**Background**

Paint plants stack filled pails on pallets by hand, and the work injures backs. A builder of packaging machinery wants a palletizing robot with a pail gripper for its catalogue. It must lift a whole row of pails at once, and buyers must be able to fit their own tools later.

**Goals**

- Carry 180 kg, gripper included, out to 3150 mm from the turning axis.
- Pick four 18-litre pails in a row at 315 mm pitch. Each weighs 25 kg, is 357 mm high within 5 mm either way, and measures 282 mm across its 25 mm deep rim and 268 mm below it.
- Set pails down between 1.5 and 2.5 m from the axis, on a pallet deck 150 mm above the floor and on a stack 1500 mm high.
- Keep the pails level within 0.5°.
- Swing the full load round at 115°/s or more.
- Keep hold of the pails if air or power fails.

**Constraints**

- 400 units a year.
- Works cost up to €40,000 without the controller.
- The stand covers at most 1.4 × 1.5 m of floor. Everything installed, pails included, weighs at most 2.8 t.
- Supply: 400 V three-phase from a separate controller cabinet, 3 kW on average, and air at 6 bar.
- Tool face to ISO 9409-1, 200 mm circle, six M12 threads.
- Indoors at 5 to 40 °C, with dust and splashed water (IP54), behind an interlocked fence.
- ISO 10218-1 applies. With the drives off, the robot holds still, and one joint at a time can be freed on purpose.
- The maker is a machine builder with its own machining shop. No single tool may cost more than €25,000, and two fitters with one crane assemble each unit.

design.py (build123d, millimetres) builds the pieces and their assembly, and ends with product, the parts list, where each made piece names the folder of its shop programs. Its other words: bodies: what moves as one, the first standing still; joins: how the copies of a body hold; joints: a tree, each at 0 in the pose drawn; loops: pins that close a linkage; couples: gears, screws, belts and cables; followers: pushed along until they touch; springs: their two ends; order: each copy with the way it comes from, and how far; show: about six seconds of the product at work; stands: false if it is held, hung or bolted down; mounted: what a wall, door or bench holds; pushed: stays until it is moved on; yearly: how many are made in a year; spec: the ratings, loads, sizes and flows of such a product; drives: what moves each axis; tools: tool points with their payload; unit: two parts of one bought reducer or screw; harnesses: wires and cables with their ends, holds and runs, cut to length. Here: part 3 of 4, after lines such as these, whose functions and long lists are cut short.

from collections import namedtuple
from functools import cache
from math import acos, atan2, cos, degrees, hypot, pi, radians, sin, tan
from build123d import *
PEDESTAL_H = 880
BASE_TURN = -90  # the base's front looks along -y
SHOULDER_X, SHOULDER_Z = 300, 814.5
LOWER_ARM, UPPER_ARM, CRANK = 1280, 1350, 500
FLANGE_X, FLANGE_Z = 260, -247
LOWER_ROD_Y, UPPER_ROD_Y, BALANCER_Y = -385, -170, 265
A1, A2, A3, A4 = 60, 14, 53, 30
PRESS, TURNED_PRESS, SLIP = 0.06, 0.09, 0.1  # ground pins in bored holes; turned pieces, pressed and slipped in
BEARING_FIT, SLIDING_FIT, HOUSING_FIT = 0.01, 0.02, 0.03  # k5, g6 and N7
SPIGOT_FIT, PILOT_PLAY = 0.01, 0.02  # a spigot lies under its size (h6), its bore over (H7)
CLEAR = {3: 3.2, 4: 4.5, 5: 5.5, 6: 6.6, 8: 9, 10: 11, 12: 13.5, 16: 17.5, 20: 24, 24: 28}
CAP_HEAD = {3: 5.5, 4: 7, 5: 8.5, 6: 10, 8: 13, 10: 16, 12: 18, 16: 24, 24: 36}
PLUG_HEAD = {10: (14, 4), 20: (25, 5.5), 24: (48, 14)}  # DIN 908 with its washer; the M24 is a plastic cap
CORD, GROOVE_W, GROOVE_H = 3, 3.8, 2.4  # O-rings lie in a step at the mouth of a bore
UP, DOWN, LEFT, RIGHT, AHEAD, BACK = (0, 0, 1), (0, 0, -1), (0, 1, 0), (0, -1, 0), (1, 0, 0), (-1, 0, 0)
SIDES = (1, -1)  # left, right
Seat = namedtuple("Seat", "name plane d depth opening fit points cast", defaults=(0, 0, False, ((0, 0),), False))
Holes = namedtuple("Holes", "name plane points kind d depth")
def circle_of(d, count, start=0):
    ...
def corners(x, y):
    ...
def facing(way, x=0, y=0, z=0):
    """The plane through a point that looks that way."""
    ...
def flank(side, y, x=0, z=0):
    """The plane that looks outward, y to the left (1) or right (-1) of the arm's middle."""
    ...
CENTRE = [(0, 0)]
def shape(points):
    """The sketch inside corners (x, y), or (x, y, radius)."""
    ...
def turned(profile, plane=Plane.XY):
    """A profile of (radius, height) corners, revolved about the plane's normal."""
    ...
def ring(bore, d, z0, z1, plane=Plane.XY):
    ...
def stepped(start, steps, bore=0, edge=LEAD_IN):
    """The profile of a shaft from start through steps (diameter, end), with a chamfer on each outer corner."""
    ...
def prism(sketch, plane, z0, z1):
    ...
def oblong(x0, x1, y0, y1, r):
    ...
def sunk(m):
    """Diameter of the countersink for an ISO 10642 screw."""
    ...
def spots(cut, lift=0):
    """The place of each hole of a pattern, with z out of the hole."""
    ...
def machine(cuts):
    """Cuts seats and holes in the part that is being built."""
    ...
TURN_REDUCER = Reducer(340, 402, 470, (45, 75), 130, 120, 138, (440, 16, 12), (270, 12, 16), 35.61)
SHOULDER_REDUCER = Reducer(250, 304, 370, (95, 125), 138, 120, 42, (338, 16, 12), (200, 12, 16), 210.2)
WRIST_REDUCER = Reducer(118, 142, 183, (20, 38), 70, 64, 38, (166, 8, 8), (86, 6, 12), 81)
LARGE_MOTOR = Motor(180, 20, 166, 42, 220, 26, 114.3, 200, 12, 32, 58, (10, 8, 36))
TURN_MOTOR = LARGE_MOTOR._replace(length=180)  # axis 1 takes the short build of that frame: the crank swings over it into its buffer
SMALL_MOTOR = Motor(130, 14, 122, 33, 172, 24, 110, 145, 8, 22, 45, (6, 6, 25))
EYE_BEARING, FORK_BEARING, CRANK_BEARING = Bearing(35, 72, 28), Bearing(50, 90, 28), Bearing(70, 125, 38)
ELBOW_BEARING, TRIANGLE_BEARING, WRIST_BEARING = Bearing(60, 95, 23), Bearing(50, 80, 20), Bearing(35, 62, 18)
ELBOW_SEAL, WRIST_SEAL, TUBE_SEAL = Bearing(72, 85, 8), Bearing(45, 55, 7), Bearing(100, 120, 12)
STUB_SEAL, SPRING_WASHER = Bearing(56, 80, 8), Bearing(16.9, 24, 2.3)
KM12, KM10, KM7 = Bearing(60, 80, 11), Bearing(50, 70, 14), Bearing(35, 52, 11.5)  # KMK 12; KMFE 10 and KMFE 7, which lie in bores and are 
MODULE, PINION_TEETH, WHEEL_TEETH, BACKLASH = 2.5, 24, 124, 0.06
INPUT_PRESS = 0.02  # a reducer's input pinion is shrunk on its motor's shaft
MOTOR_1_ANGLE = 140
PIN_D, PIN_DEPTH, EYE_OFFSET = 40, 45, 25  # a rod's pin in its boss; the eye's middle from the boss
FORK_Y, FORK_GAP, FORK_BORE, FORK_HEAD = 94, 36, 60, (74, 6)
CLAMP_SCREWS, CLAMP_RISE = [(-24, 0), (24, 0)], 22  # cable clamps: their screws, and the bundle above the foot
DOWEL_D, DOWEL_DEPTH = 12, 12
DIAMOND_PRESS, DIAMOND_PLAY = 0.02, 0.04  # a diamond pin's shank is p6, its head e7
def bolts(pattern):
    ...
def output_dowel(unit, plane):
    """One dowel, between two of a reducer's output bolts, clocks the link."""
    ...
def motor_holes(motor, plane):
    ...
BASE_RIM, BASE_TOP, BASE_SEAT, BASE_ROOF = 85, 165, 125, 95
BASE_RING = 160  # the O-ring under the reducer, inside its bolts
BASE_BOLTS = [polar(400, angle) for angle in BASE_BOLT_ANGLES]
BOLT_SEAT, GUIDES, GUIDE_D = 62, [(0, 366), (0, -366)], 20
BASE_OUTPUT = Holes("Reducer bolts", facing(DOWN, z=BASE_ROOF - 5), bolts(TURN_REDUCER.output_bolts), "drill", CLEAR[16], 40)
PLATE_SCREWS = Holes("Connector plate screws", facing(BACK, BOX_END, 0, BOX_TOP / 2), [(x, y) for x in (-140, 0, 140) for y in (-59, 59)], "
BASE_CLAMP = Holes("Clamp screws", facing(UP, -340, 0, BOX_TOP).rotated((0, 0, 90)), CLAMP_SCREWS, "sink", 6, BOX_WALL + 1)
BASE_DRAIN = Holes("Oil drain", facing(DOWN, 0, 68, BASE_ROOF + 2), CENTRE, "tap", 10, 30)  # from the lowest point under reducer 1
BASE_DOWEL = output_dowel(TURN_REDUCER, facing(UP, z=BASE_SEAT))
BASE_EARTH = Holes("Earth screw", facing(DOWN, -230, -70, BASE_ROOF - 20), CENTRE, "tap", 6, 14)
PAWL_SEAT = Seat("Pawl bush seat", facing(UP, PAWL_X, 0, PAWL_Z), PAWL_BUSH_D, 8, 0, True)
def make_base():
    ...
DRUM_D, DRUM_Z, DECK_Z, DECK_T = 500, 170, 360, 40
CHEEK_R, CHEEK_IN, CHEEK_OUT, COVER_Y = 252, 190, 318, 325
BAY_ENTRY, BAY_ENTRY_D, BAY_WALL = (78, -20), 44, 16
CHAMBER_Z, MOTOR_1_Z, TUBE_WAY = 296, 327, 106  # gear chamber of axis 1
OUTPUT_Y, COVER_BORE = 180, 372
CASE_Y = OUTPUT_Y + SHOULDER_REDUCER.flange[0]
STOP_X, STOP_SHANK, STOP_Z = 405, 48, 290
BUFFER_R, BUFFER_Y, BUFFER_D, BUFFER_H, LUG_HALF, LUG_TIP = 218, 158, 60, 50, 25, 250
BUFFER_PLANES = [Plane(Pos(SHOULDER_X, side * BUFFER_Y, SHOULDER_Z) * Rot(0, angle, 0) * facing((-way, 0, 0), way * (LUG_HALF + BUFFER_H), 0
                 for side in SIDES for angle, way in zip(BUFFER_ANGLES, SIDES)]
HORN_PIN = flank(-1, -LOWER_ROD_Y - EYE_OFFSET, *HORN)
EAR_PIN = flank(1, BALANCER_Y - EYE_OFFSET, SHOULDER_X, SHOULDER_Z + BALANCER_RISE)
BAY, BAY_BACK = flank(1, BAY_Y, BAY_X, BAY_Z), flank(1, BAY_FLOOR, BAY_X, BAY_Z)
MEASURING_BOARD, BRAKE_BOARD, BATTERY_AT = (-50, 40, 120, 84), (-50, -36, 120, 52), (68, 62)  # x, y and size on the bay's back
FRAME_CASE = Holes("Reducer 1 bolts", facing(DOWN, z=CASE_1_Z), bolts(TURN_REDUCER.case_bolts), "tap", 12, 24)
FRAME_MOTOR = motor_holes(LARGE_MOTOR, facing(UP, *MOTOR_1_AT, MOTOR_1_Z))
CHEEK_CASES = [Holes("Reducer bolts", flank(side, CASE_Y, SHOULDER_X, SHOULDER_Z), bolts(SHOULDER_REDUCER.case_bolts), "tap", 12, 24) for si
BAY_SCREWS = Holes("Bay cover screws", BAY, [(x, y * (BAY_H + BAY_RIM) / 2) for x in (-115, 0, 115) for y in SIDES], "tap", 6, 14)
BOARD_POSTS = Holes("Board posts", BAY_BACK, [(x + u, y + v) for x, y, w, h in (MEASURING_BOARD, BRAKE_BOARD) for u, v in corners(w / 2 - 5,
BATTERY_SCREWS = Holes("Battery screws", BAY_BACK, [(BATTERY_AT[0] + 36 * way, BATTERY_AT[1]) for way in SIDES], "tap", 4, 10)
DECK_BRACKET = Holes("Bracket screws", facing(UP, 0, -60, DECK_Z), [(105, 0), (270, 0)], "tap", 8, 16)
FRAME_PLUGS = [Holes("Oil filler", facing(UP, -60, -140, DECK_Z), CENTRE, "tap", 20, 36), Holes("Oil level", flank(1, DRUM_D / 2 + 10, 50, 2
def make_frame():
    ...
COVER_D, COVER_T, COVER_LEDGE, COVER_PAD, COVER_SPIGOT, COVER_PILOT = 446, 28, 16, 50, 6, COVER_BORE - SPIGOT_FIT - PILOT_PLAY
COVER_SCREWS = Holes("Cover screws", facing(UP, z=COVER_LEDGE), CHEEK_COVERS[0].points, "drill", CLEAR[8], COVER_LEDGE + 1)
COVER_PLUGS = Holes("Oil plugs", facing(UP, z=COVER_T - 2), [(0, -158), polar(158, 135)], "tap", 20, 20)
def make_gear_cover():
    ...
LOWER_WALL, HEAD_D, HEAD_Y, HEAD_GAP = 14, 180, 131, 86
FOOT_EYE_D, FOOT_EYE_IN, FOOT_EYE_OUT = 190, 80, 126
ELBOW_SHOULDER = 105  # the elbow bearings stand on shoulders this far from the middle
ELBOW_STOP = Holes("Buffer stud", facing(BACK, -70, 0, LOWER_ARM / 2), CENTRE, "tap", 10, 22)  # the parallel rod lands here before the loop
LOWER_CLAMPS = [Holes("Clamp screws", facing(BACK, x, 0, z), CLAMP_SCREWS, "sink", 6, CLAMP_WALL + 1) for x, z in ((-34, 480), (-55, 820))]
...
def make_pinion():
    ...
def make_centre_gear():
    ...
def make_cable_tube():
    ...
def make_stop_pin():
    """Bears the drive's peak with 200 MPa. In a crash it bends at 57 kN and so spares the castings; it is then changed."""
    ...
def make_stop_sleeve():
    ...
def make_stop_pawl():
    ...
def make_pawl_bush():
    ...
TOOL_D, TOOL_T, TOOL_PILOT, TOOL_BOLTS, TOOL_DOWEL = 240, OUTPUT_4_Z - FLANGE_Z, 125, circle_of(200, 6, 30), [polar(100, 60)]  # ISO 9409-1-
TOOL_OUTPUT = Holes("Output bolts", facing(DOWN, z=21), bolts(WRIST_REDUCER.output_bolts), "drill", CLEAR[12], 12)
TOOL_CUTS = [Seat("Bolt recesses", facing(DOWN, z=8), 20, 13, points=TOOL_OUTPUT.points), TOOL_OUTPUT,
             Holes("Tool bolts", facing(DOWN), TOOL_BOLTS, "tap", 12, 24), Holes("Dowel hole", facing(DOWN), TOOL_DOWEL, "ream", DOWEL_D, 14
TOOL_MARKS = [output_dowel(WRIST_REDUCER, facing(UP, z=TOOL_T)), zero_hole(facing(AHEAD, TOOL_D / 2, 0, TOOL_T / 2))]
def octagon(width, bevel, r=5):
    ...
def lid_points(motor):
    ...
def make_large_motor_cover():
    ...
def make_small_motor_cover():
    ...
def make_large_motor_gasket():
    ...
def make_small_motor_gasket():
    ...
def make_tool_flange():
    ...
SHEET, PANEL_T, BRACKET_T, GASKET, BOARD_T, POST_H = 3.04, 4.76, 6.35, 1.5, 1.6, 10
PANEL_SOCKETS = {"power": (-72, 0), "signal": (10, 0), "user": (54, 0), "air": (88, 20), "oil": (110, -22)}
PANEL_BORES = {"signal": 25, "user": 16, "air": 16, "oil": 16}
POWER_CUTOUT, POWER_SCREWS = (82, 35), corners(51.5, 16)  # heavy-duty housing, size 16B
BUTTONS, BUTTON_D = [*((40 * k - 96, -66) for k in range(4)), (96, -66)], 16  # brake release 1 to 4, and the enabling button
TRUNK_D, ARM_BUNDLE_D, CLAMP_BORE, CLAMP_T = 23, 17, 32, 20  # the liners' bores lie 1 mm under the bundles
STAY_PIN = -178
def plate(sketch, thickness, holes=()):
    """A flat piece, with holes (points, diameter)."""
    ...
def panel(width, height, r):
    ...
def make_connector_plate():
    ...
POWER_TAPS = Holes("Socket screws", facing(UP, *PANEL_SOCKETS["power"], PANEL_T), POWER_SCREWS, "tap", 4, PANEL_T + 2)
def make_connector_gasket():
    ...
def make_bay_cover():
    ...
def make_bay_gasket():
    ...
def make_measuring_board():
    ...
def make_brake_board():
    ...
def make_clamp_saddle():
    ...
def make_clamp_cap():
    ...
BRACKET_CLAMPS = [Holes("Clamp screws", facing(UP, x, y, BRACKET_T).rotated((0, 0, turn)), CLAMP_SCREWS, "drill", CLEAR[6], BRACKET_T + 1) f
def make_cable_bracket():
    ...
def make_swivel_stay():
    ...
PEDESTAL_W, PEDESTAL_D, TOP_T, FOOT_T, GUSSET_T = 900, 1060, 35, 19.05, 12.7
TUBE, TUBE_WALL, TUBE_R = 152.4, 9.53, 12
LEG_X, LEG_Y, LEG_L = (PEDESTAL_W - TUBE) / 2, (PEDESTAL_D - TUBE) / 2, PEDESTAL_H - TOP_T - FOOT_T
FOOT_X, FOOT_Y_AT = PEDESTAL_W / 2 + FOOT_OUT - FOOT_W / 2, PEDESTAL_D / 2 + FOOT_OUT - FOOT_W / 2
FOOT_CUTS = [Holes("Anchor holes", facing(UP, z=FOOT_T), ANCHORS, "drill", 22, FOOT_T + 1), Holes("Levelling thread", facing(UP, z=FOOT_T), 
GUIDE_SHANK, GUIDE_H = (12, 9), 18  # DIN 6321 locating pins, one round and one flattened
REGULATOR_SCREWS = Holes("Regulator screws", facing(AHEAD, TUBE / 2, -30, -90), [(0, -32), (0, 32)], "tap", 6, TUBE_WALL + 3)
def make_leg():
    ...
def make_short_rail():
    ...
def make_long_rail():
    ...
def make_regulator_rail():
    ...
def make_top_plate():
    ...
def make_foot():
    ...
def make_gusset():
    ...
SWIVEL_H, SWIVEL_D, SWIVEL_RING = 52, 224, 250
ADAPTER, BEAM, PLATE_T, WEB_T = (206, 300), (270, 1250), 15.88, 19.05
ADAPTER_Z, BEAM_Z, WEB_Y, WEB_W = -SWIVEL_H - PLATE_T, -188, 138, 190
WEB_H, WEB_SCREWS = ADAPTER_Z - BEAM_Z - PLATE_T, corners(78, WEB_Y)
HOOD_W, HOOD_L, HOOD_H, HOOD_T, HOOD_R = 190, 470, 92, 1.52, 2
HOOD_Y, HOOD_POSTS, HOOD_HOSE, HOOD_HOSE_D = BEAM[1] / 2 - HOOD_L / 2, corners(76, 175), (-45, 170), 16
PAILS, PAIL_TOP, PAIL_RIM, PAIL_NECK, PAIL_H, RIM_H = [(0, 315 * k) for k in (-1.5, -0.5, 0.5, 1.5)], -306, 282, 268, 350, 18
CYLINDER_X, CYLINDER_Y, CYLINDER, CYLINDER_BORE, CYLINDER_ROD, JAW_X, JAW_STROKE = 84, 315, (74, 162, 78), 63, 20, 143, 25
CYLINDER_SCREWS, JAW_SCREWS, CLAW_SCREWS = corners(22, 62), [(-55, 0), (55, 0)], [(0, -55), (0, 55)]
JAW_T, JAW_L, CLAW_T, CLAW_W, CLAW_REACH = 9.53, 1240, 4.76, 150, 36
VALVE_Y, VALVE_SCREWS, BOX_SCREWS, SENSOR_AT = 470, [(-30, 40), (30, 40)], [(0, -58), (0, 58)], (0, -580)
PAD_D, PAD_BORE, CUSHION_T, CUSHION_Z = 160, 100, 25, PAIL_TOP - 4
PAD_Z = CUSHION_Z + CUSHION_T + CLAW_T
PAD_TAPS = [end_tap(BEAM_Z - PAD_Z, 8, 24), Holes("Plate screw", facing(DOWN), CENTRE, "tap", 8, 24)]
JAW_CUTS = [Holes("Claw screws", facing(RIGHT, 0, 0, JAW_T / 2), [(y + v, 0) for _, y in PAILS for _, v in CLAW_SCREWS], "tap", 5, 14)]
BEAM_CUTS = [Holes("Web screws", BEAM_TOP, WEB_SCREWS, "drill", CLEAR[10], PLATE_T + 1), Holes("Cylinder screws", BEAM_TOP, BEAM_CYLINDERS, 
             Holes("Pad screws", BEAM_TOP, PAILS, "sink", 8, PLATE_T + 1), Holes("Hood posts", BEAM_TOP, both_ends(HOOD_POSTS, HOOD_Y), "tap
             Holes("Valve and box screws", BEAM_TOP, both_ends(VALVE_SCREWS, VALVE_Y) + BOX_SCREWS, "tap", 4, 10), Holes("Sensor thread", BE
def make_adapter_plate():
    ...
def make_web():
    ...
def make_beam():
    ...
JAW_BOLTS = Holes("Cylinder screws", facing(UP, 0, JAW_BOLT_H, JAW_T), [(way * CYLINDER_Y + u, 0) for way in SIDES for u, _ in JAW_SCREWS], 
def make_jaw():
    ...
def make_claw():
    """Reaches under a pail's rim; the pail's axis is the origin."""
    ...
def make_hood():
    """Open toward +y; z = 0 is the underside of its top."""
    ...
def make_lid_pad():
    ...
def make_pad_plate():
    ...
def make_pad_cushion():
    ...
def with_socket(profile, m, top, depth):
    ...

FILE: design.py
def shank(m, length):
    return [(0, -length), (m / 2 - 0.6, -length), (m / 2, 0.6 - length)]


@cache
def cap_screw(m, length):
    r = CAP_HEAD[m] / 2
    return with_socket([*shank(m, length), (m / 2, 0), (r, 0), (r, 0.9 * m), (r - 0.1 * m, m), (0, m)], m, m, 0.55 * m)


@cache
def sunk_screw(m, length):
    return with_socket([*shank(m, length), (m / 2, (m - sunk(m)) / 2), (sunk(m) / 2, 0), (0, 0)], m, 0, 0.4 * m)


def oil_plug(m):
    d, height = PLUG_HEAD[m]
    return with_socket([*shank(m, 12), (m / 2, 0), (d / 2, 0), (d / 2, height, 1), (0, height)], m, height, height - 1)


def hexagon(flats, height, profile):
    """A hexagon bar, turned to a profile."""
    with BuildPart() as part:
        with BuildSketch(Plane.XY.offset(-height)):
            RegularPolygon(flats / 2, 6, major_radius=False)
        extrude(amount=2 * height)
        add(turned(profile), mode=Mode.INTERSECT)
    return part.part


def post(m, flats, height):
    """A male-female spacer."""
    return hexagon(flats, height, [*shank(m, 2 * m), (m / 2, 0), (flats, 0), (flats, height), (m / 2, height), (m / 2, height - 2.5 * m), (0, height - 2.5 * m)])


def dog_screw(m, length):
    return with_socket([(0, 0), (0.35 * m, 0), (0.35 * m, m / 2), (m / 2, 0.65 * m), (m / 2, length), (0, length)], m - 4, length, 0.6 * m)


def grease_nipple():
    return hexagon(9, 6, [*shank(8, 6), (4, 0), (6, 0), (6, 2), (4.5, 3), (3, 3), (0, 1)])


def dowel():
    return lathe_part(stepped(0, [(DOWEL_D, 2 * DOWEL_DEPTH)], edge=1.2))


def diamond_dowel():
    """Its head is relieved, and bears only across the line to the pilot."""
    with BuildPart() as part:
        add(turned(stepped(0, [(DOWEL_D + DIAMOND_PRESS, DOWEL_DEPTH), (DOWEL_D - DIAMOND_PLAY, 2 * DOWEL_DEPTH)], edge=1.2)))
        relief = prism(shape([(0, -7), (7, -7), (7, 7), (0, 7), (4.5, 0)]), Plane.XY, DOWEL_DEPTH, 2 * DOWEL_DEPTH)
        add([relief, Rot(0, 0, 180) * relief], mode=Mode.SUBTRACT)
    return part.part


def guide_pin(flats=False):
    """Flattened, it bears only across the line between the two pins."""
    with BuildPart() as part:
        add(turned(stepped(-GUIDE_SHANK[1], [(GUIDE_SHANK[0] + PILOT_PLAY, 0), (GUIDE_D - SLIDING_FIT, GUIDE_H)], edge=1.5)))
        if flats:
            add(prism(shape([(13, 0), (0, 9), (-13, 0), (0, -9)]), Plane.XY, -GUIDE_H, GUIDE_H), mode=Mode.INTERSECT)
    return part.part


def washer(bore, d, thickness):
    return lathe_part([(bore / 2, 0), (d / 2, 0), (d / 2, thickness), (bore / 2, thickness)])


def o_ring(bore):
    with BuildPart() as part:
        Torus((bore + CORD) / 2, CORD / 2)
    return part.part


def bearing_ring(bearing, outer):
    """One ring of a roller bearing; the inner one carries the rollers."""
    r0, r1, w, gap = bearing.bore / 2, bearing.d / 2, bearing.width, 0.03 * outer
    land, track, seat = r0 + 0.5 * (r1 - r0) + gap, r0 + 0.75 * (r1 - r0) + gap, r1 if outer else r0
    lip, corner = r0 + (0.62 if outer else 0.42) * (r1 - r0), seat + (-0.5 if outer else 0.5)
    return lathe_part([(seat, 0.5), (corner, 0), (lip, 0), (land, 2), (land, w / 5 - gap), (track, w / 5 - gap), (track, 0.8 * w + gap), (land, 0.8 * w + gap), (land, w - 2),
                       (lip, w), (corner, w), (seat, w - 0.5)])


def lip_seal(seal):
    r0, r1, w = seal.bore / 2, seal.d / 2, seal.width
    return lathe_part([(r0 + 1, 0), (r1, 0), (r1, w), (r1 - 1.5, w), (r1 - 1.5, 2), (r0 + 2.5, 2), (r0 + 2, w - 1), (r0, w - 1), (r0, w - 3)])


def lock_nut(nut):
    with BuildPart() as part:
        add(turned([(nut.bore / 2, 0), (nut.bore / 2 + 5, 0), (nut.d / 2, 3), (nut.d / 2, nut.width), (nut.bore / 2, nut.width)]))
        with PolarLocations(nut.d / 2, 4):
            Box(5, 6, 3 * nut.width, mode=Mode.SUBTRACT)
    return part.part


def reducer_track(unit, gap):
    """Where case and carrier meet: the main bearings, and the pin ring between them."""
    r, h = (unit.output - SPIGOT_FIT) / 2 + gap, unit.carrier
    return [(r, 0.35 * h + gap), (r - 8, 0.35 * h + gap), (r - 8, 0.7 * h - gap), (r, 0.7 * h - gap)]


def reducer_case(unit):
    body, (z0, z1), bore = (unit.body - SPIGOT_FIT) / 2, unit.flange, reducer_track(unit, 0.04)[0][0]
    end = [(INPUT_NECK / 2 + 0.05, unit.length), (INPUT_NECK / 2 + 0.05, unit.length - 8), (bore, unit.length - 8)] if unit is TURN_REDUCER else [(bore, unit.length)]
    return lathe_part([(bore, 10), (body - 1, 10), (body, 11), (body, z0), (unit.rim / 2, z0), (unit.rim / 2, z1), (body, z1), (body, unit.length - 1), (body - 1, unit.length),
                       *end, *reducer_track(unit, 0.04)[::-1]], [Holes("Bolts", facing(UP, z=z1), bolts(unit.case_bolts), "drill", CLEAR[unit.case_bolts[2]], z1 - z0)])


def carrier_holes(unit):
    m = unit.output_bolts[2]
    return Holes("Output bolts", facing(DOWN), bolts(unit.output_bolts), *(("drill", CLEAR[m], unit.carrier) if unit is SHOULDER_REDUCER else ("tap", m, 2 * m)))


WRIST_DRAIN = Holes("Drain", facing(DOWN), CENTRE, "tap", 10, 10)


def reducer_carrier(unit):
    r = (unit.output - SPIGOT_FIT) / 2
    centre = [(unit.bore / 2, 0)] if unit is TURN_REDUCER else [(unit.bore / 2, 10), (0, 10), (0, 0)]
    return lathe_part([(r - 1, 0), (r, 1), *reducer_track(unit, 0), (r, unit.carrier), (unit.bore / 2, unit.carrier), *centre],
                      [carrier_holes(unit), output_dowel(unit, facing(DOWN)), *[WRIST_DRAIN] * (unit is WRIST_REDUCER)])


def input_pinion(unit, motor, flange):
    """A reducer's own input pinion, keyed on the shaft of a motor whose flange lies that far from the output face."""
    tip, stem, hub, bore = flange - motor.reach, unit.bore / 2 - 1, motor.shaft / 2 + 7, (motor.shaft - INPUT_PRESS) / 2
    with BuildPart() as part:
        add(turned([(0, 16), (stem - 2, 16), (stem, 18), (stem, tip - 14), (stem - 3, tip - 14), (stem - 3, tip - 8), (hub, tip - 8), (hub, flange - 10), (bore, flange - 10), (bore, tip), (0, tip)]))
        add(prism(keyway(motor), Plane.XY, tip, flange), mode=Mode.SUBTRACT)
    return part.part


SLEEVE_TAPS = Holes("Gear screws", facing(UP, z=WHEEL_Z - BASE_SEAT), WHEEL_SCREWS.points, "tap", 8, 14)


def input_sleeve():
    """The hollow input of the axis 1 reducer, on its own bearings."""
    top = WHEEL_Z - BASE_SEAT
    return lathe_part(stepped(20, [(TURN_REDUCER.bore - 0.1, TURN_REDUCER.length - 8.05), (INPUT_NECK, TURN_REDUCER.length + 0.05), (SLEEVE_D, top),
                                   (WHEEL_BORE - SLIDING_FIT, top + 16)], 108), [SLEEVE_TAPS])


def motor_sockets(motor):
    """Mouths of the power and the resolver socket, on the motor's -y side."""
    return [(x, -motor.width / 2 - 14, motor.length - 26) for x in (-14, 17)]


def motor_lid_taps(motor):
    return Holes("Cover screws", facing(UP, z=motor.length), lid_points(motor), "tap", 5, 14)


def motor_case(motor):
    """Flange, frame, stator and bearing shields."""
    l, shaft, air_gap, room = motor.length, motor.shaft / 2 + 4.05, 0.27 * motor.width + 0.5, 0.38 * motor.width
    with BuildPart() as part:
        extrude(octagon(motor.flange, 0.12 * motor.flange), motor.plate, dir=UP)
        extrude(octagon(motor.width, motor.bevel, 8), l, dir=UP)
        add(turned(stepped(-8, [(motor.spigot - SPIGOT_FIT, 1)])))
        for (x, y, z), d in zip(motor_sockets(motor), (26, 14)):
            add(ring(0, d, -16, 0, facing(RIGHT, x, y, z)))
        add(turned([(0, -9), (shaft, -9), (shaft, 0.1 * l), (air_gap, 0.1 * l), (air_gap, 0.62 * l), (shaft, 0.62 * l), (shaft, 0.7 * l), (room, 0.7 * l), (room, l), (0, l)]), mode=Mode.SUBTRACT)
        machine([Holes("Screws", facing(UP, z=motor.plate), circle_of(motor.circle, 4, 45), "drill", CLEAR[motor.screw], motor.plate), motor_lid_taps(motor),
                 *[Holes("Lifting thread", Plane((x, y, l - 28), z_dir=(x, y, 0)), CENTRE, "tap", 8, 8) for x, y in corners(*[(motor.width - motor.bevel) / 2] * 2)[:2]]])
    return part.part


def motor_key(motor):
    w, h, l = motor.key
    with BuildPart() as part:
        with BuildSketch(Plane.YZ.offset(motor.shaft / 2 - 0.6 * h)), Locations((0, 4 + l / 2 - motor.reach)):
            SlotOverall(l, w, rotation=90)
        extrude(amount=h)
    return part.part


def motor_rotor(motor):
    l, journal = motor.length, motor.shaft + 8
    with BuildPart() as part:
        add(turned(stepped(-motor.reach, [(motor.shaft, -10), (journal, 0.1 * l + 0.1), (0.54 * motor.width, 0.62 * l - 0.1), (journal, 0.86 * l), (16, l - 2)])))
        add(motor_key(motor))
    return part.part


def motor_brake(motor):
    return lathe_part(stepped(0.7 * motor.length, [(0.72 * motor.width, 0.87 * motor.length)], motor.shaft + 8.4))


def motor_resolver(motor):
    return lathe_part(stepped(0.87 * motor.length, [(64, 0.9 * motor.length), (52, motor.length - 1)], 16.6))


def block(width, length, height, holes=(), r=4):
    return plate(panel(width, length, r), height, holes)


def power_socket():
    with BuildPart() as part:
        add(block(113, 43, 4, [(POWER_SCREWS, CLEAR[4])]))
        extrude(panel(93, 43, 5), 26, dir=UP)
        extrude(panel(POWER_CUTOUT[0] - 1, POWER_CUTOUT[1] - 1, 3), 16, dir=DOWN)
    return part.part


def bulkhead(d):
    """A socket or union that a nut holds in a plate."""
    return lathe_part(stepped(-16, [(d, 0), (d + 8, 4), (d, 20)], 6))


def oil_union():
    """A bulkhead union whose outer end is shut by a plug."""
    d = PANEL_BORES["oil"]
    return lathe_part(stepped(-16, [(d, 0), (d + 8, 4), (d, 20), (10, 32)]), [Seat("Bore", facing(DOWN, z=-16), 6, 30)])


ELBOW_MOUTH = (-20, 0, 14)


def drain_elbow():
    with BuildPart() as part:
        add(turned([*shank(10, 8), (5, 0), (8, 0), (8, 22, 3), (0, 22)]))
        add(ring(0, 14, ELBOW_MOUTH[0], 0, facing(BACK, *ELBOW_MOUTH)))
        add([ring(0, 6, -9, 17), ring(0, 5.5, ELBOW_MOUTH[0], 1, facing(BACK, *ELBOW_MOUTH))], mode=Mode.SUBTRACT)
    return part.part


BUTTON_L = 24


def brake_button():
    """Its cap lies sunk in a guard ring."""
    return lathe_part([*shank(BUTTON_D, BUTTON_L), (BUTTON_D / 2, 0), (12, 0), (12, 10, 1), (9, 10), (9, 3), (6, 3), (6, 6, 1), (0, 6)])


def thin_nut(d):
    return hexagon(d + 6, 5, [(d / 2, 0), (d, 0), (d, 5), (d / 2, 5)])


def battery():
    with BuildPart() as part:
        add(block(84, 36, 3, [([(-36, 0), (36, 0)], CLEAR[4])]))
        extrude(panel(58, 36, 6), 24, dir=UP)
    return part.part


def regulator():
    """On its bracket: z out from the rail, x up."""
    with BuildPart() as part:
        add(block(36, 84, 3, [(REGULATOR_SCREWS.points, CLEAR[6])]))
        extrude(panel(44, 46, 4), 66, dir=UP)
        add(turned([(0, -130), (12, -130), (22, -112), (22, -20), (17, -20), (17, 62, 4), (0, 62)], facing(AHEAD, z=38)))
        add(ring(0, 42, 60, 84))
    return part.part


SWIVEL_LOW, SWIVEL_HIGH = -40, -16  # heights of the turning and the fixed ports
SWIVEL_OUTLETS = [Rot(0, 0, angle) * Pos(SWIVEL_D / 2 + 14, -14, SWIVEL_LOW) * Rot(90, 0, 0) for angle in (0, 180)]
SWIVEL_SOCKET = Rot(0, 0, 150) * Pos(SWIVEL_D / 2 + 10, 0, SWIVEL_LOW) * Rot(0, 90, 0)
SWIVEL_INLETS = [Rot(0, 0, angle) * Pos(SWIVEL_RING / 2 + 22, 0, SWIVEL_HIGH + 12) for angle in (26, 38)]


def swivel_rotor():
    with BuildPart() as part:
        add(turned([(45, -SWIVEL_H), (SWIVEL_D / 2 + 3, -SWIVEL_H), (SWIVEL_D / 2 + 3, -28.05), (SWIVEL_D / 2, -28.05), (SWIVEL_D / 2, -3.95), (SWIVEL_D / 2 + 3, -3.95), (SWIVEL_D / 2 + 3, 0),
                    ((TOOL_PILOT - SLIP) / 2, 0), ((TOOL_PILOT - SLIP) / 2, 5), (TOOL_PILOT / 2 - 1, 6), (45, 6)]))
        add([port * prism(oblong(-18, 9, -9, 9, 3), Plane.XY, -26, 0) for port in SWIVEL_OUTLETS])
        add(SWIVEL_SOCKET * ring(0, 14, -12, 0))
        machine([Holes("Bolts", Plane.XY, TOOL_BOLTS, "drill", CLEAR[12], SWIVEL_H), Holes("Dowel", Plane.XY, [(x, -y) for x, y in TOOL_DOWEL], "drill", 12, 13)])
    return part.part


def swivel_stator():
    with BuildPart() as part:
        add(ring(SWIVEL_D + 0.1, SWIVEL_RING, -28, -4))
        add(prism(oblong(STAY_PIN - 12, -SWIVEL_D / 2 - 6, -12, 12, 4), Plane.XY, -20, -8))
        add(ring(0, 10, -10, WRIST_BOTTOM - FLANGE_Z + 6, facing(UP, STAY_PIN)))
        add([port * prism(oblong(-28, 10, -10, 10, 3), Plane.XY, -22, 0) for port in SWIVEL_INLETS])
    return part.part


CYLINDER_TAPS = Holes("Screws", Plane.XY, CYLINDER_SCREWS, "tap", 8, 12)
SLIDE_TAPS = Holes("Screws", facing(AHEAD, JAW_X - CYLINDER_X, 0, -CYLINDER[2] / 2), JAW_SCREWS, "tap", 8, 14)
CYLINDER_RODS = [(-62, 0), (0, 0), (62, 0)]


def cylinder_body():
    """Hangs under z = 0 and pushes along x."""
    with BuildPart() as part:
        extrude(panel(*CYLINDER[:2], 2), CYLINDER[2], dir=DOWN)
        machine([CYLINDER_TAPS, Seat("Rods", facing(AHEAD, CYLINDER[0] / 2, 0, -CYLINDER[2] / 2), CYLINDER_ROD + 0.06, CYLINDER[0] - 4, points=CYLINDER_RODS)])
        add(ring(0, CYLINDER_BORE + 0.06, -31, -19 + JAW_STROKE, facing(AHEAD, z=-CYLINDER[2] / 2)), mode=Mode.SUBTRACT)
    return part.part


def cylinder_slide():
    with BuildPart() as part:
        add(prism(panel(CYLINDER[1] - 2, CYLINDER[2] - 10, 3), SLIDE_TAPS.plane, -14, 0))
        add([ring(0, CYLINDER_ROD, -31, JAW_X - CYLINDER_X - 10, facing(AHEAD, 0, y, -CYLINDER[2] / 2)) for y, _ in CYLINDER_RODS])
        add(ring(0, CYLINDER_BORE, -31, -19, facing(AHEAD, z=-CYLINDER[2] / 2)))
        machine([SLIDE_TAPS])
    return part.part


def valve():
    with BuildPart() as part:
        add(block(72, 100, 8, [(VALVE_SCREWS, CLEAR[4])]))
        extrude(panel(50, 100, 3), 52, dir=UP)
    return part.part


def signal_box():
    with BuildPart() as part:
        add(block(32, 128, 8, [(BOX_SCREWS, CLEAR[4])]))
        extrude(panel(32, 102, 3), 44, dir=UP)
    return part.part


def pail():
    r, neck = PAIL_RIM / 2, PAIL_NECK / 2
    return lathe_part([(0, 6 - PAIL_H), (neck - 9, 6 - PAIL_H), (neck - 9, -PAIL_H), (neck - 3, -PAIL_H), (neck, -62), (r - 1, -58), (r - 1, -50), (neck, -46), (neck, -RIM_H), (r, -RIM_H),
                       (r, 7, 3), (r - 14, 7), (r - 17, -2), (0, -2)])


def grommet(hole, wall, bore):
    return lathe_part([(bore / 2, -2), (hole / 2 + 3, -2), (hole / 2 + 3, 0), (hole / 2, 0), (hole / 2, wall), (hole / 2 + 3, wall), (hole / 2 + 3, wall + 2), (bore / 2, wall + 2)])


# ---------------------------------------------------------------- where the links stand
BASE = Pos(0, 0, PEDESTAL_H) * Rot(0, 0, BASE_TURN)
FRAME = BASE * Rot(0, 0, A1)
SHOULDER = FRAME * Pos(SHOULDER_X, 0, SHOULDER_Z)
LOWER, CRANK_AT = SHOULDER * Rot(0, A2, 0), SHOULDER * Rot(0, A3, 0)
ELBOW = LOWER * Pos(0, 0, LOWER_ARM) * Rot(0, -A2, 0)
UPPER = ELBOW * Rot(0, A3, 0)
WRIST = UPPER * Pos(UPPER_ARM, 0, 0) * Rot(0, -A3, 0)
AXIS_4 = WRIST * Pos(FLANGE_X, 0, FLANGE_Z)
TOOL = AXIS_4 * Rot(0, 0, A4)
FLIP = Rot(180, 0, 0)


def point(place, x=0, y=0, z=0):
    return list((place * Pos(x, y, z)).position)


def way(place, x=0, y=0, z=1):
    return list((place * Pos(x, y, z)).position - place.position)


def lifted(places, z):
    return [place * Pos(0, 0, z) for place in places]


def on(places, cut, lift=0):
    """The places of a pattern's screws, on each of some pieces."""
    return [place * spot for place in places for spot in spots(cut, lift)]


def pair(link, y=0, x=0, z=0):
    """Left and right of a link, looking outward."""
    return [link * flank(side, y, x, z).location for side in SIDES]


QUARTERS = [Pos(x, y) * Rot(0, 0, 90 * k) for k, (x, y) in enumerate(corners(FOOT_X, FOOT_Y_AT))]
RAIL_HEIGHTS = (FOOT_T + TUBE / 2, PEDESTAL_H - TOP_T - TUBE / 2)
LONG_RAILS = [Pos(side * LEG_X, 0, z) * Rot(90, 0, 0) for z in RAIL_HEIGHTS for side in (-1, 1)]
REGULATOR = LONG_RAILS[3] * REGULATOR_SCREWS.plane.location
ANCHOR_AT = on(QUARTERS, FOOT_CUTS[0])
PANEL = BASE * PLATE_SCREWS.plane.offset(GASKET).location
PANEL_AT = {name: PANEL * Pos(*at, PANEL_T) for name, at in PANEL_SOCKETS.items()}
COVERS = [place * Rot(0, 0, turn) for place, turn in zip(pair(SHOULDER, COVER_Y), (180, 0))]
MOTORS = [FRAME * FRAME_MOTOR.plane.location, *lifted(COVERS, COVER_PAD)]
ROTORS = [MOTORS[0] * Rot(0, 0, MOTOR_1_ANGLE + 180), *MOTORS[1:]]
MOTOR_ENDS = lifted(MOTORS[:1], TURN_MOTOR.length) + lifted(MOTORS[1:], LARGE_MOTOR.length)

MOTOR_4 = [WRIST * WRIST_MOTOR.plane.location * Rot(0, 0, 180)]
WHEEL = FRAME * Pos(0, 0, WHEEL_Z) * Rot(0, 0, MOTOR_1_ANGLE + 180 / WHEEL_TEETH)
OUTPUTS = [pair(LOWER, OUTPUT_Y)[0], pair(CRANK_AT, OUTPUT_Y)[1]]
OUTPUT_BOLTS = [place * Pos(x, y, SHOULDER_REDUCER.carrier) for place in OUTPUTS for x, y in bolts(SHOULDER_REDUCER.output_bolts)]
FORKS = [pair(link, 0, -CRANK)[1] for link in (CRANK_AT, UPPER)]
EARS = pair(LOWER, HEAD_Y, 0, LOWER_ARM)
PINS = [FRAME * HORN_PIN.location, ELBOW * REAR_PIN.location, ELBOW * FRONT_PIN.location, WRIST * WRIST_PIN.location, FRAME * EAR_PIN.location, pair(UPPER, BALANCER_Y - EYE_OFFSET)[0]]
EYE_CENTRES = [Vector(point(pin, z=EYE_OFFSET)) for pin in PINS]
EYES = [Plane(centre, x_dir=EYE_CENTRES[k ^ 1] - centre, z_dir=way(PINS[k])).location for k, centre in enumerate(EYE_CENTRES)]
NECKS = [place * Plane.YZ.location for place in EYES]
BARREL, PULL_ROD = NECKS[5], NECKS[5] * Pos(0, 0, STROKE)
BOARDS = [FRAME * BAY_BACK.location * Pos(x, y, POST_H) for x, y, _, _ in (MEASURING_BOARD, BRAKE_BOARD)]
BRACKET = FRAME * flank(-1, CLAMP_RISE, 0, DECK_Z).location
BAY_COVER = FRAME * BAY.offset(GASKET).location
BUTTONS_AT = [BAY_COVER * Pos(x, y, SHEET) for x, y in BUTTONS]
STANDING = Rot(90, 0, 0) * Pos(0, 0, -CLAMP_T / 2)  # a clamp on a face
# From the base to the wrist. A clamp's screws come through the wall that it stands on, and draw its cap shut; the wrist's go into the housing.
CLAMP_WALLS = [(BASE, BASE_CLAMP), *[(link, cut) for link, cuts in ((BRACKET, BRACKET_CLAMPS), (LOWER, LOWER_CLAMPS), (UPPER, UPPER_CLAMPS)) for cut in cuts]]
CLAMPS = [*[link * cut.plane.location * FLIP * Pos(0, 0, cut.depth - 1) for link, cut in CLAMP_WALLS], WRIST * WRIST_CLAMP.plane.location]
CLAMP_TOPS = [place * FLIP * STANDING for place in lifted(CLAMPS, 2 * CLAMP_RISE)]
LINERS = [place * STANDING for place in lifted(CLAMPS, CLAMP_RISE)]
WRIST_CAPS, TRIANGLE_CAPS = pair(WRIST, WRIST_EAR_Y), pair(ELBOW, HUB_OUT)[1:]
BEAM_AT = TOOL * Pos(0, 0, BEAM_Z)
HALVES, PAIL_AXES = [TOOL, TOOL * Rot(0, 0, 180)], [TOOL * Pos(at) for at in PAILS]
HOODS = [half * Pos(0, -HOOD_Y, BEAM_Z + PLATE_T + HOOD_H - 2) for half in HALVES]
VALVES = [half * Pos(0, -VALVE_Y, BEAM_Z + PLATE_T) for half in HALVES]
CYLINDERS = [half * Pos(CYLINDER_X, end * CYLINDER_Y, BEAM_Z) for half in HALVES for end in (-1, 1)]
JAWS = [half * Pos(JAW_X, 0, PAIL_TOP - RIM_H) * Plane.YZ.location for half in HALVES]

PLACES = {
    "Foot": QUARTERS,
    "Leg": [Pos(x, y, FOOT_T + LEG_L / 2) * Rot(0, 0, 180 * (y < 0)) for x, y in corners(LEG_X, LEG_Y)],
    "Short rail": [Pos(0, side * LEG_Y, z) * Plane.YZ.location for z in RAIL_HEIGHTS for side in SIDES],
    "Long rail": LONG_RAILS[:3], "Regulator rail": LONG_RAILS[3:],
    "Gusset": [Pos(x, y, FOOT_T) * Rot(0, 0, 90 * (k + j)) * Pos(TUBE / 2, GUSSET_T / 2) * Rot(90, 0, 0) for k, (x, y) in enumerate(corners(LEG_X, LEG_Y)) for j in (0, 1)],
    "Top plate": [Pos(0, 0, PEDESTAL_H - TOP_T)],
    "Anchor stud": lifted(ANCHOR_AT, 80 - FOOT_T), "Anchor washer": ANCHOR_AT, "Anchor nut": lifted(ANCHOR_AT, 3),
    "Air regulator": [REGULATOR], "Regulator screw": on(LONG_RAILS[3:], REGULATOR_SCREWS, 3),
    "Guide pin": [BASE * Pos(GUIDES[0])], "Flat guide pin": [BASE * Pos(GUIDES[1])],
    "Base": [BASE], "Base washer": [BASE * Pos(x, y, BOLT_SEAT) for x, y in BASE_BOLTS], "Base bolt": [BASE * Pos(x, y, BOLT_SEAT + 4) for x, y in BASE_BOLTS],
    "Connector gasket": lifted([PANEL], -GASKET), "Connector plate": [PANEL], "Plate screw": on([BASE], PLATE_SCREWS, GASKET + PANEL_T) + on([FRAME], BAY_SCREWS, GASKET + SHEET),
    "Power socket": [PANEL_AT["power"]], "Socket screw": on([PANEL], POWER_TAPS, 4),
    "Signal socket": [PANEL_AT["signal"]], "User socket": [PANEL_AT["user"]], "Air union": [PANEL_AT["air"]], "Oil union": [PANEL_AT["oil"]], "Drain elbow": on([BASE], BASE_DRAIN),
    "Large socket nut": lifted([PANEL_AT["signal"] * FLIP], PANEL_T),
    "Small socket nut": lifted([PANEL_AT[name] * FLIP for name in ("user", "air", "oil")], PANEL_T) + lifted([place * FLIP for place in BUTTONS_AT], SHEET),
    "Stop pawl": on([BASE], PAWL_SEAT, 0.1), "Pawl bush": on([BASE], PAWL_SEAT), "Pawl screw": on([BASE], PAWL_SEAT, PAWL_BUSH_L),
    "Base seal": lifted([BASE], BASE_SEAT - GROOVE_H / 2), "Earth screw": on([BASE], BASE_EARTH, 1), "Cable tube": [BASE],
    "Tube seal": [FRAME * Pos(0, 0, TUBE_SEAL_Z + TUBE_SEAL.width) * FLIP],  # its lip looks down, toward the oil
    "Turn reducer case": [FRAME * Pos(0, 0, BASE_SEAT)], "Turn reducer carrier": [BASE * Pos(0, 0, BASE_SEAT)], "Turn reducer input": lifted([WHEEL], BASE_SEAT - WHEEL_Z),
    "Turn reducer seal": lifted([FRAME * FRAME_CASE.plane.location], -GROOVE_H / 2), "Turn output bolt": on([BASE], BASE_OUTPUT),
    "Case bolt": [place for cut in (FRAME_CASE, *CHEEK_CASES) for place in on([FRAME], cut, 30)],
    "Centre gear": [WHEEL], "Gear screw": on([WHEEL], WHEEL_SCREWS), "Pinion": lifted(ROTORS[:1], PINION_Z - MOTOR_1_Z),
    "Frame": [FRAME], "Stop pin": [FRAME * Pos(STOP_X, 0, STOP_Z)], "Stop sleeve": [FRAME * Pos(STOP_X, 0, STOP_Z)],
    "Stop pin washer": [FRAME * Pos(STOP_X, 0, DECK_Z)], "Stop pin screw": [FRAME * Pos(STOP_X, 0, DECK_Z + STOP_WASHER.width)],
    "Buffer": [FRAME * plane.location for plane in BUFFER_PLANES] + on([LOWER], ELBOW_STOP),
    "Shoulder reducer case": pair(SHOULDER, OUTPUT_Y), "Shoulder reducer carrier": OUTPUTS, "Shoulder reducer pinion": lifted(COVERS, OUTPUT_Y - COVER_Y),
    "Shoulder reducer seal": pair(SHOULDER, CASE_Y - GROOVE_H / 2),
    "Spring washer": OUTPUT_BOLTS, "Output bolt": lifted(OUTPUT_BOLTS, SPRING_WASHER.width),
    "Output dowel": [on([link], cut, -DOWEL_DEPTH)[0] for link, cut in ((BASE, BASE_DOWEL), (LOWER, hub_dowel(1)), (CRANK_AT, hub_dowel(-1)), (TOOL, TOOL_MARKS[0]))],
    "Trunnion": pair(CRANK_AT)[1:], "Crank bearing": pair(LOWER, FOOT_EYE_OUT - CRANK_BEARING.width)[1:],
    "Gear cover": COVERS, "Cover seal": lifted(COVERS, -GROOVE_H / 2), "Cover screw": on(COVERS, COVER_SCREWS),
    "Drain plug": on(COVERS, COVER_PLUGS)[::2], "Filler plug": [*on(COVERS, COVER_PLUGS)[1::2], *[on([FRAME], cut)[0] for cut in FRAME_PLUGS]],
    "Turn motor": MOTORS[:1], "Turn rotor": ROTORS[:1], "Turn brake": MOTORS[:1], "Turn resolver": MOTORS[:1],
    "Large motor": MOTORS[1:], "Large rotor": ROTORS[1:], "Large brake": MOTORS[1:], "Large resolver": MOTORS[1:],
    "Large motor gasket": MOTOR_ENDS, "Large motor cover": lifted(MOTOR_ENDS, GASKET),
    "Large motor seal": lifted(MOTORS, -GROOVE_H / 2), "Large motor screw": on(MOTORS, motor_holes(LARGE_MOTOR, Plane.XY), LARGE_MOTOR.plate),
    "Small motor": MOTOR_4, "Small rotor": MOTOR_4, "Small brake": MOTOR_4, "Small resolver": MOTOR_4,
    "Small motor gasket": lifted(MOTOR_4, SMALL_MOTOR.length), "Small motor cover": lifted(MOTOR_4, SMALL_MOTOR.length + GASKET),
    "Small motor seal": lifted(MOTOR_4, -GROOVE_H / 2), "Small motor screw": on([WRIST], WRIST_MOTOR, SMALL_MOTOR.plate),
    "Motor cover screw": [place for places, motor in ((MOTORS[:1], TURN_MOTOR), (MOTORS[1:], LARGE_MOTOR), (MOTOR_4, SMALL_MOTOR))
                          for place in on(places, motor_lid_taps(motor), motor.cover + GASKET)],
    "Lower arm": [LOWER], "Crank": [CRANK_AT], "Parallel rod": [CRANK_AT * Pos(-CRANK, 0, 0) * Rot(0, A2 - A3, 0)], "Upper arm": [UPPER], "Thread plug": on([UPPER], LIFTING_THREAD),
    "Fork pin": FORKS, "Fork sleeve": FORKS, "Fork screw": lifted(FORKS, FORK_Y - 13), "Fork bearing": lifted(FORKS, -FORK_BEARING.width / 2),
    "Left stub shaft": pair(UPPER)[:1], "Right stub shaft": pair(UPPER)[1:], "Stub nut": pair(UPPER, TRIANGLE_NUT_Y)[1:],
    "Stub screw": on([UPPER], STUB_SCREWS, STUB_GROOVE[0] / 2 + STUB_SCREWS.plane.origin.Z),
    "Grease nipple": on(EARS, ELBOW_NIPPLE) + on(WRIST_CAPS, cap_nipple(WRIST_CAP_T)) + on(TRIANGLE_CAPS, cap_nipple(TRIANGLE_CAP_T)) + on([BARREL], BUSH_NIPPLE),
    "Elbow seal": pair(ELBOW, ELBOW_SHOULDER - 13), "Elbow bearing": pair(ELBOW, ELBOW_SHOULDER), "Elbow nut": pair(UPPER, NUT_Y),
    # The lips of the stub and wrist seals look away from their bearings, so that fresh grease drives the old out past them.
    "Stub seal": [*lifted(EARS, ELBOW_COVER_T - STUB_SEAL.width), pair(ELBOW, HUB_IN + 1 + STUB_SEAL.width)[1] * FLIP], "Elbow cover": EARS, "Elbow cover screw": on(EARS, ELBOW_COVER_SCREWS),
    "Triangle": [ELBOW], "Triangle cap": TRIANGLE_CAPS,
    "Triangle bearing": [pair(ELBOW, TRIANGLE_SHOULDERS[0])[1] * FLIP, pair(ELBOW, TRIANGLE_SHOULDERS[1])[1]],
    "Eye pin": PINS[:5], "Eye bearing": lifted(EYES, -EYE_BEARING.width / 2), "Eye cap": lifted(EYES, EYE_BEARING.width / 2), "Eye screw": lifted(EYES, EYE_BEARING.width / 2 + EYE_CAP_T),
    "Rod eye": EYES[:4], "Lower rod": NECKS[:1], "Upper rod": NECKS[2:3],
    "Balancer eye": EYES[4:], "Balancer barrel": [BARREL], "Balancer head": [BARREL], "Guide tube": [BARREL], "Balancer end": [BARREL], "Rod bush": [BARREL],
    "Jack plug": on([BARREL], HEAD_JACKS), "Pull rod": [PULL_ROD], "Piston": [PULL_ROD], "Guide bush": lifted([PULL_ROD], PISTON_Z),
    **{name: lifted([PULL_ROD], PISTON_Z + PISTON_T - spring.recess) for name, spring in SPRINGS.items()},
    "Eye stud": NECKS[4:], "Rod wiper": lifted([BARREL], BUSH_TOP - ROD_WIPER.width), "Bush screw": on([BARREL], BUSH_SCREWS),
    "Wrist housing": [WRIST], "Wrist shaft": pair(WRIST)[:1], "Wrist bearing": pair(WRIST, WRIST_SHOULDER),
    "Wrist seal": [place * FLIP for place in pair(WRIST, WRIST_SHOULDER - 12 + WRIST_SEAL.width)],
    "Wrist nut": pair(WRIST, WRIST_NUT_Y), "Wrist sleeve": pair(WRIST)[1:], "Wrist cap": WRIST_CAPS, "Wrist plug": on([WRIST], WRIST_PLUGS) + on(lifted([TOOL], TOOL_T), WRIST_DRAIN),
    "Wrist reducer case": lifted([AXIS_4], TOOL_T), "Wrist reducer carrier": lifted([TOOL], TOOL_T), "Wrist reducer pinion": lifted(MOTOR_4, OUTPUT_4_Z - WRIST_TOP),
    "Wrist reducer seal": lifted([WRIST * WRIST_CASE.plane.location], -GROOVE_H / 2), "Wrist case bolt": on([WRIST], WRIST_CASE, 18),
    "Tool flange": [TOOL], "Flange bolt": on([TOOL], TOOL_OUTPUT), "Tool dowel": on([TOOL], TOOL_CUTS[3], -12),
    "Measuring board": BOARDS[:1], "Brake board": BOARDS[1:], "Board post": on([FRAME], BOARD_POSTS), "Board screw": on([FRAME], BOARD_POSTS, POST_H + BOARD_T),
    "Battery": [FRAME * BAY_BACK.location * Pos(BATTERY_AT)], "Battery screw": on([FRAME], BATTERY_SCREWS, 3),
    "Bay grommet": [FRAME * BAY_BACK.location * Pos(*BAY_ENTRY, -BAY_WALL)], "Bay gasket": [FRAME * BAY.location], "Bay cover": [BAY_COVER], "Brake button": BUTTONS_AT,
    "Clamp saddle": [*[place * STANDING for place in CLAMPS], CLAMP_TOPS[-1]], "Clamp cap": CLAMP_TOPS[:-1], "Trunk liner": LINERS[:2], "Arm liner": LINERS[2:],
    "Arm clamp screw": [place for link, cut in CLAMP_WALLS if cut.kind == "sink" for place in on([link], cut)], "Wrist clamp screw": on([WRIST], WRIST_CLAMP, 2 * CLAMP_RISE),
    "Cable bracket": [BRACKET], "Bracket screw": on([FRAME], DECK_BRACKET, BRACKET_T), "Bracket clamp screw": [place for cut in BRACKET_CLAMPS for place in on([BRACKET], cut)],
    "Swivel rotor": [TOOL], "Swivel stator": [AXIS_4], "Swivel stay": [WRIST * STAY_SCREWS.plane.location], "Stay screw": on([WRIST], STAY_SCREWS, SHEET),
    "Adapter plate": lifted([TOOL], ADAPTER_Z), "Tool bolt": on([TOOL], TOOL_CUTS[2], -ADAPTER_Z),
    "Web": [half * Pos(0, WEB_T / 2 - WEB_Y, ADAPTER_Z - WEB_H / 2) * Rot(90, 0, 0) for half in HALVES],
    "Web screw": [*[TOOL * Pos(x, y, -SWIVEL_H) for x, y in WEB_SCREWS], *[BEAM_AT * Pos(x, y) * FLIP for x, y in WEB_SCREWS]],
    "Beam": [BEAM_AT], "Cylinder": CYLINDERS, "Cylinder slide": CYLINDERS, "Cylinder screw": on([BEAM_AT], BEAM_CUTS[1]),
    "Jaw": JAWS, "Jaw screw": on(JAWS, JAW_BOLTS),
    "Claw": [half * Pos(x, y, PAIL_TOP - RIM_H - CLAW_T) for half in HALVES for x, y in PAILS], "Claw screw": on(JAWS, JAW_CUTS[0], CLAW_T),
    "Lid pad": lifted(PAIL_AXES, PAD_Z), "Pad screw": on([BEAM_AT], BEAM_CUTS[2]), "Pail": lifted(PAIL_AXES, PAIL_TOP),
    "Pad plate": lifted(PAIL_AXES, PAD_Z - CLAW_T), "Pad plate screw": on(lifted(PAIL_AXES, PAD_Z), PAD_TAPS[1], CLAW_T), "Pad cushion": lifted(PAIL_AXES, CUSHION_Z),
    "Hood": HOODS, "Hood post": on([BEAM_AT], BEAM_CUTS[3]), "Hood screw": [hood * Pos(x, y, HOOD_T) for hood in HOODS for x, y in HOOD_POSTS],
    "Hood grommet": [hood * Pos(HOOD_HOSE) for hood in HOODS],
    "Valve": VALVES, "Signal box": lifted([BEAM_AT], PLATE_T), "Valve screw": on([BEAM_AT], BEAM_CUTS[4], 8),
    "Pail sensor": on([BEAM_AT], BEAM_CUTS[5]),
}
BEARINGS = {"Fork bearing": "sealed spherical roller bearing BS2-2210-2RS 50x90x28", "Eye bearing": "sealed spherical roller bearing BS2-2207-2RS 35x72x28",
            "Crank bearing": "sealed spherical roller bearing BS2-2214-2RS 70x125x38",
            "Elbow bearing": "tapered roller bearing 32012 60x95x23", "Triangle bearing": "tapered roller bearing 32010 50x80x20", "Wrist bearing": "tapered roller bearing 32007 35x62x18"}
for bearing_name in BEARINGS:
    PLACES[f"{bearing_name} inner"] = PLACES[f"{bearing_name} outer"] = PLACES.pop(bearing_name)


def at(name, piece):
    return [place * piece for place in PLACES[name]]


# Thread and length. Screws in metal are set with medium threadlocker.
# Output bolts are 12.9, tightened to 320 N m on hardened washers, so that a shoulder joint carries 19 kN m by friction; flange sealant shuts the joint face against the oil.
CAP_SCREWS = {
    "Regulator screw": (6, 12), "Plate screw": (6, 16), "Socket screw": (4, 8), "Pawl screw": (12, 65), "Turn output bolt": (16, 60), "Case bolt": (12, 50),
    "Output bolt": (16, 150), "Cover screw": (8, 30), "Large motor screw": (12, 35), "Small motor screw": (8, 25), "Fork screw": (12, 45),
    "Wrist case bolt": (8, 35), "Flange bolt": (12, 30), "Board screw": (3, 8), "Battery screw": (4, 10), "Stop pin screw": (16, 35), "Wrist clamp screw": (6, 55), "Bracket screw": (8, 20),
    "Bracket clamp screw": (6, 45), "Stay screw": (6, 16), "Tool bolt": (12, 85), "Web screw": (10, 35), "Cylinder screw": (8, 25), "Jaw screw": (8, 20),
    "Claw screw": (5, 16), "Hood screw": (6, 12), "Earth screw": (6, 12), "Valve screw": (4, 16), "Bush screw": (6, 30), "Pad plate screw": (8, 25)}
SUNK_SCREWS = {
    "Gear screw": (8, 35), "Motor cover screw": (5, 35), "Elbow cover screw": (6, 35), "Eye screw": (12, 35),
    "Arm clamp screw": (6, 60), "Pad screw": (8, 35)}


def screws(name):
    return at(name, cap_screw(*CAP_SCREWS[name]) if name in CAP_SCREWS else sunk_screw(*SUNK_SCREWS[name]))


if __name__ == "__main__":
    assembly = Compound(children=[
        *at("Base", make_base()),  # Base
        *at("Frame", make_frame()),  # Frame
        *at("Gear cover", make_gear_cover()),  # Gear cover
        *at("Lower arm", make_lower_arm()),  # Lower arm
        *at("Crank", make_crank()),  # Crank
        *at("Parallel rod", make_parallel_rod()),  # Parallel rod
        *at("Upper arm", make_upper_arm()),  # Upper arm
        *at("Triangle", make_triangle()),  # Triangle
        *at("Wrist housing", make_wrist_housing()),  # Wrist housing
        *at("Rod eye", make_rod_eye()),  # Rod eye
        *at("Balancer eye", make_balancer_eye()),  # Balancer eye
        *at("Large motor cover", make_large_motor_cover()),  # Large motor cover
        *at("Small motor cover", make_small_motor_cover()),  # Small motor cover
        *at("Lower rod", make_lower_rod()),  # Lower rod
        *at("Upper rod", make_upper_rod()),  # Upper rod
        *at("Balancer barrel", make_balancer_barrel()),  # Balancer barrel
        *at("Balancer head", make_balancer_head()),  # Balancer head
        *at("Balancer end", make_balancer_end()),  # Balancer end
        *at("Pull rod", make_pull_rod()),  # Pull rod
        *at("Piston", make_piston()),  # Piston
        *at("Guide tube", make_guide_tube()),  # Guide tube
        *at("Cable tube", make_cable_tube()),  # Cable tube
        *at("Stop pawl", make_stop_pawl()),  # Stop pawl
        *at("Foot", make_foot()),  # Foot
        *at("Leg", make_leg()),  # Leg
        *at("Short rail", make_short_rail()),  # Short rail
        *at("Long rail", make_long_rail()),  # Long rail
        *at("Regulator rail", make_regulator_rail()),  # Regulator rail
        *at("Gusset", make_gusset()),  # Gusset
        *at("Top plate", make_top_plate()),  # Top plate
        *at("Connector plate", make_connector_plate()),  # Connector plate
        *at("Bay cover", make_bay_cover()),  # Bay cover
        *at("Cable bracket", make_cable_bracket()),  # Cable bracket
        *at("Swivel stay", make_swivel_stay()),  # Swivel stay
        *at("Left stub shaft", make_left_stub_shaft()),  # Left stub shaft
        *at("Right stub shaft", make_right_stub_shaft()),  # Right stub shaft
        *at("Wrist shaft", make_wrist_shaft()),  # Wrist shaft
        *at("Eye pin", make_eye_pin()),  # Eye pin
        *at("Tool flange", make_tool_flange()),  # Tool flange
        *at("Stop pin", make_stop_pin()),  # Stop pin
        *at("Pawl bush", make_pawl_bush()),  # Pawl bush
        *at("Fork pin", make_fork_pin()),  # Fork pin
        *at("Fork sleeve", make_fork_sleeve()),  # Fork sleeve
        *at("Eye cap", make_eye_cap()),  # Eye cap
        *at("Elbow cover", make_elbow_cover()),  # Elbow cover
        *at("Triangle cap", make_triangle_cap()),  # Triangle cap
        *at("Wrist cap", make_wrist_cap()),  # Wrist cap
        *at("Pinion", make_pinion()),  # Pinion
        *at("Centre gear", make_centre_gear()),  # Centre gear
        *at("Outer spring", make_outer_spring()),  # Outer spring
        *at("Inner spring", make_inner_spring()),  # Inner spring
        *at("Rod bush", make_rod_bush()),  # Rod bush
        *at("Eye stud", make_eye_stud()),  # Eye stud
        *at("Trunnion", make_trunnion()),  # Trunnion
        *at("Wrist sleeve", make_wrist_sleeve()),  # Wrist sleeve
        *at("Stop sleeve", make_stop_sleeve()),  # Stop sleeve
        *at("Adapter plate", make_adapter_plate()),  # Adapter plate
        *at("Web", make_web()),  # Web
        *at("Beam", make_beam()),  # Beam
        *at("Jaw", make_jaw()),  # Jaw
        *at("Hood", make_hood()),  # Hood
        *at("Claw", make_claw()),  # Claw
        *at("Lid pad", make_lid_pad()),  # Lid pad
        *at("Pad plate", make_pad_plate()),  # Pad plate
        *at("Pad cushion", make_pad_cushion()),  # Pad cushion
        *at("Clamp saddle", make_clamp_saddle()),  # Clamp saddle
        *at("Clamp cap", make_clamp_cap()),  # Clamp cap
        *at("Connector gasket", make_connector_gasket()),  # Connector gasket
        *at("Bay gasket", make_bay_gasket()),  # Bay gasket
        *at("Large motor gasket", make_large_motor_gasket()),  # Large motor gasket
        *at("Small motor gasket", make_small_motor_gasket()),  # Small motor gasket
        *at("Measuring board", make_measuring_board()),  # Measuring board
        *at("Brake board", make_brake_board()),  # Brake board
        *at("Base bolt", cap_screw(24, 100)),  # Base bolt
        *at("Base washer", washer(25, 44, 4)),  # Base washer
        *at("Stop pin washer", washer(*STOP_WASHER)),  # Stop pin washer
        *at("Anchor stud", lathe_part(stepped(-80, [(20, 0)]))),  # Anchor stud
        *at("Anchor washer", washer(21, 37, 3)),  # Anchor washer
        *at("Anchor nut", hexagon(30, 18, [(10, 0), (15, 0), (18, 2), (18, 16), (15, 18), (10, 18)])),  # Anchor nut
        *at("Guide pin", guide_pin()),  # Guide pin
        *at("Flat guide pin", guide_pin(flats=True)),  # Flat guide pin
        *at("Output dowel", diamond_dowel()),  # Output dowel
        *at("Tool dowel", dowel()),  # Tool dowel
        *at("Air regulator", regulator()),  # Air regulator
        *at("Power socket", power_socket()),  # Power socket
        *at("Signal socket", bulkhead(PANEL_BORES["signal"])),  # Signal socket
        *at("User socket", bulkhead(PANEL_BORES["user"])),  # User socket
        *at("Air union", bulkhead(PANEL_BORES["air"])),  # Air union
        *at("Oil union", oil_union()),  # Oil union
        *at("Drain elbow", drain_elbow()),  # Drain elbow
        *at("Brake button", brake_button()),  # Brake button
        *at("Large socket nut", thin_nut(PANEL_BORES["signal"])),  # Large socket nut
        *at("Small socket nut", thin_nut(PANEL_BORES["user"])),  # Small socket nut
        *at("Tube seal", lip_seal(TUBE_SEAL)),  # Tube seal
        *at("Elbow seal", lip_seal(ELBOW_SEAL)),  # Elbow seal
        *at("Wrist seal", lip_seal(WRIST_SEAL)),  # Wrist seal
        *at("Rod wiper", lip_seal(ROD_WIPER)),  # Rod wiper

        *at("Guide bush", lathe_part(stepped(-5, [(75, 0), (GUIDE_BUSH.d, GUIDE_BUSH.width - 5)], GUIDE_BUSH.bore))),  # Guide bush
        *at("Buffer", lathe_part([*shank(10, 18), (5, 0), (BUFFER_D / 2, 0), (BUFFER_D / 2 - 2, BUFFER_H, 4), (0, BUFFER_H)])),  # Buffer
        *at("Turn reducer case", reducer_case(TURN_REDUCER)),  # Turn reducer case
        *at("Turn reducer carrier", reducer_carrier(TURN_REDUCER)),  # Turn reducer carrier
        *at("Turn reducer seal", o_ring(TURN_REDUCER.body)),  # Turn reducer seal
        *at("Shoulder reducer case", reducer_case(SHOULDER_REDUCER)),  # Shoulder reducer case
        *at("Shoulder reducer carrier", reducer_carrier(SHOULDER_REDUCER)),  # Shoulder reducer carrier
        *at("Shoulder reducer seal", o_ring(SHOULDER_REDUCER.body)),  # Shoulder reducer seal
        *at("Wrist reducer case", reducer_case(WRIST_REDUCER)),  # Wrist reducer case
        *at("Wrist reducer carrier", reducer_carrier(WRIST_REDUCER)),  # Wrist reducer carrier
        *at("Wrist reducer seal", o_ring(WRIST_REDUCER.body)),  # Wrist reducer seal
        *at("Turn reducer input", input_sleeve()),  # Turn reducer input
        *at("Shoulder reducer pinion", input_pinion(SHOULDER_REDUCER, LARGE_MOTOR, COVER_Y + COVER_PAD - OUTPUT_Y)),  # Shoulder reducer pinion
        *at("Wrist reducer pinion", input_pinion(WRIST_REDUCER, SMALL_MOTOR, WRIST_TOP - OUTPUT_4_Z)),  # Wrist reducer pinion
        *at("Cover seal", o_ring(COVER_BORE)),  # Cover seal
        *at("Base seal", o_ring(BASE_RING)),  # Base seal
        *at("Spring washer", washer(*SPRING_WASHER)),  # Spring washer
        *at("Stub seal", lip_seal(STUB_SEAL)),  # Stub seal
        *at("Drain plug", oil_plug(20)),  # Drain plug
        *at("Filler plug", oil_plug(20)),  # Filler plug
        *at("Thread plug", oil_plug(24)),  # Thread plug
        *at("Grease nipple", grease_nipple()),  # Grease nipple
        *at("Stub screw", dog_screw(10, 35)),  # Stub screw
        *at("Wrist plug", oil_plug(10)),  # Wrist plug
        *at("Jack plug", oil_plug(10)),  # Jack plug
        *at("Turn motor", motor_case(TURN_MOTOR)),  # Turn motor
        *at("Turn rotor", motor_rotor(TURN_MOTOR)),  # Turn rotor
        *at("Turn brake", motor_brake(TURN_MOTOR)),  # Turn brake
        *at("Turn resolver", motor_resolver(TURN_MOTOR)),  # Turn resolver
        *at("Large motor", motor_case(LARGE_MOTOR)),  # Large motor
        *at("Large rotor", motor_rotor(LARGE_MOTOR)),  # Large rotor
        *at("Large brake", motor_brake(LARGE_MOTOR)),  # Large brake
        *at("Large resolver", motor_resolver(LARGE_MOTOR)),  # Large resolver
        *at("Large motor seal", o_ring(LARGE_MOTOR.spigot)),  # Large motor seal
        *at("Small motor", motor_case(SMALL_MOTOR)),  # Small motor
        *at("Small rotor", motor_rotor(SMALL_MOTOR)),  # Small rotor
        *at("Small brake", motor_brake(SMALL_MOTOR)),  # Small brake
        *at("Small resolver", motor_resolver(SMALL_MOTOR)),  # Small resolver
        *at("Small motor seal", o_ring(SMALL_MOTOR.spigot)),  # Small motor seal
        *at("Fork bearing inner", bearing_ring(FORK_BEARING, outer=False)),  # Fork bearing inner
        *at("Fork bearing outer", bearing_ring(FORK_BEARING, outer=True)),  # Fork bearing outer
        *at("Crank bearing inner", bearing_ring(CRANK_BEARING, outer=False)),  # Crank bearing inner
        *at("Crank bearing outer", bearing_ring(CRANK_BEARING, outer=True)),  # Crank bearing outer
        *at("Eye bearing inner", bearing_ring(EYE_BEARING, outer=False)),  # Eye bearing inner
        *at("Eye bearing outer", bearing_ring(EYE_BEARING, outer=True)),  # Eye bearing outer
        *at("Elbow bearing inner", bearing_ring(ELBOW_BEARING, outer=False)),  # Elbow bearing inner
        *at("Elbow bearing outer", bearing_ring(ELBOW_BEARING, outer=True)),  # Elbow bearing outer
        *at("Triangle bearing inner", bearing_ring(TRIANGLE_BEARING, outer=False)),  # Triangle bearing inner
        *at("Triangle bearing outer", bearing_ring(TRIANGLE_BEARING, outer=True)),  # Triangle bearing outer
        *at("Wrist bearing inner", bearing_ring(WRIST_BEARING, outer=False)),  # Wrist bearing inner
        *at("Wrist bearing outer", bearing_ring(WRIST_BEARING, outer=True)),  # Wrist bearing outer
        *at("Stub nut", lock_nut(KM10)),  # Stub nut
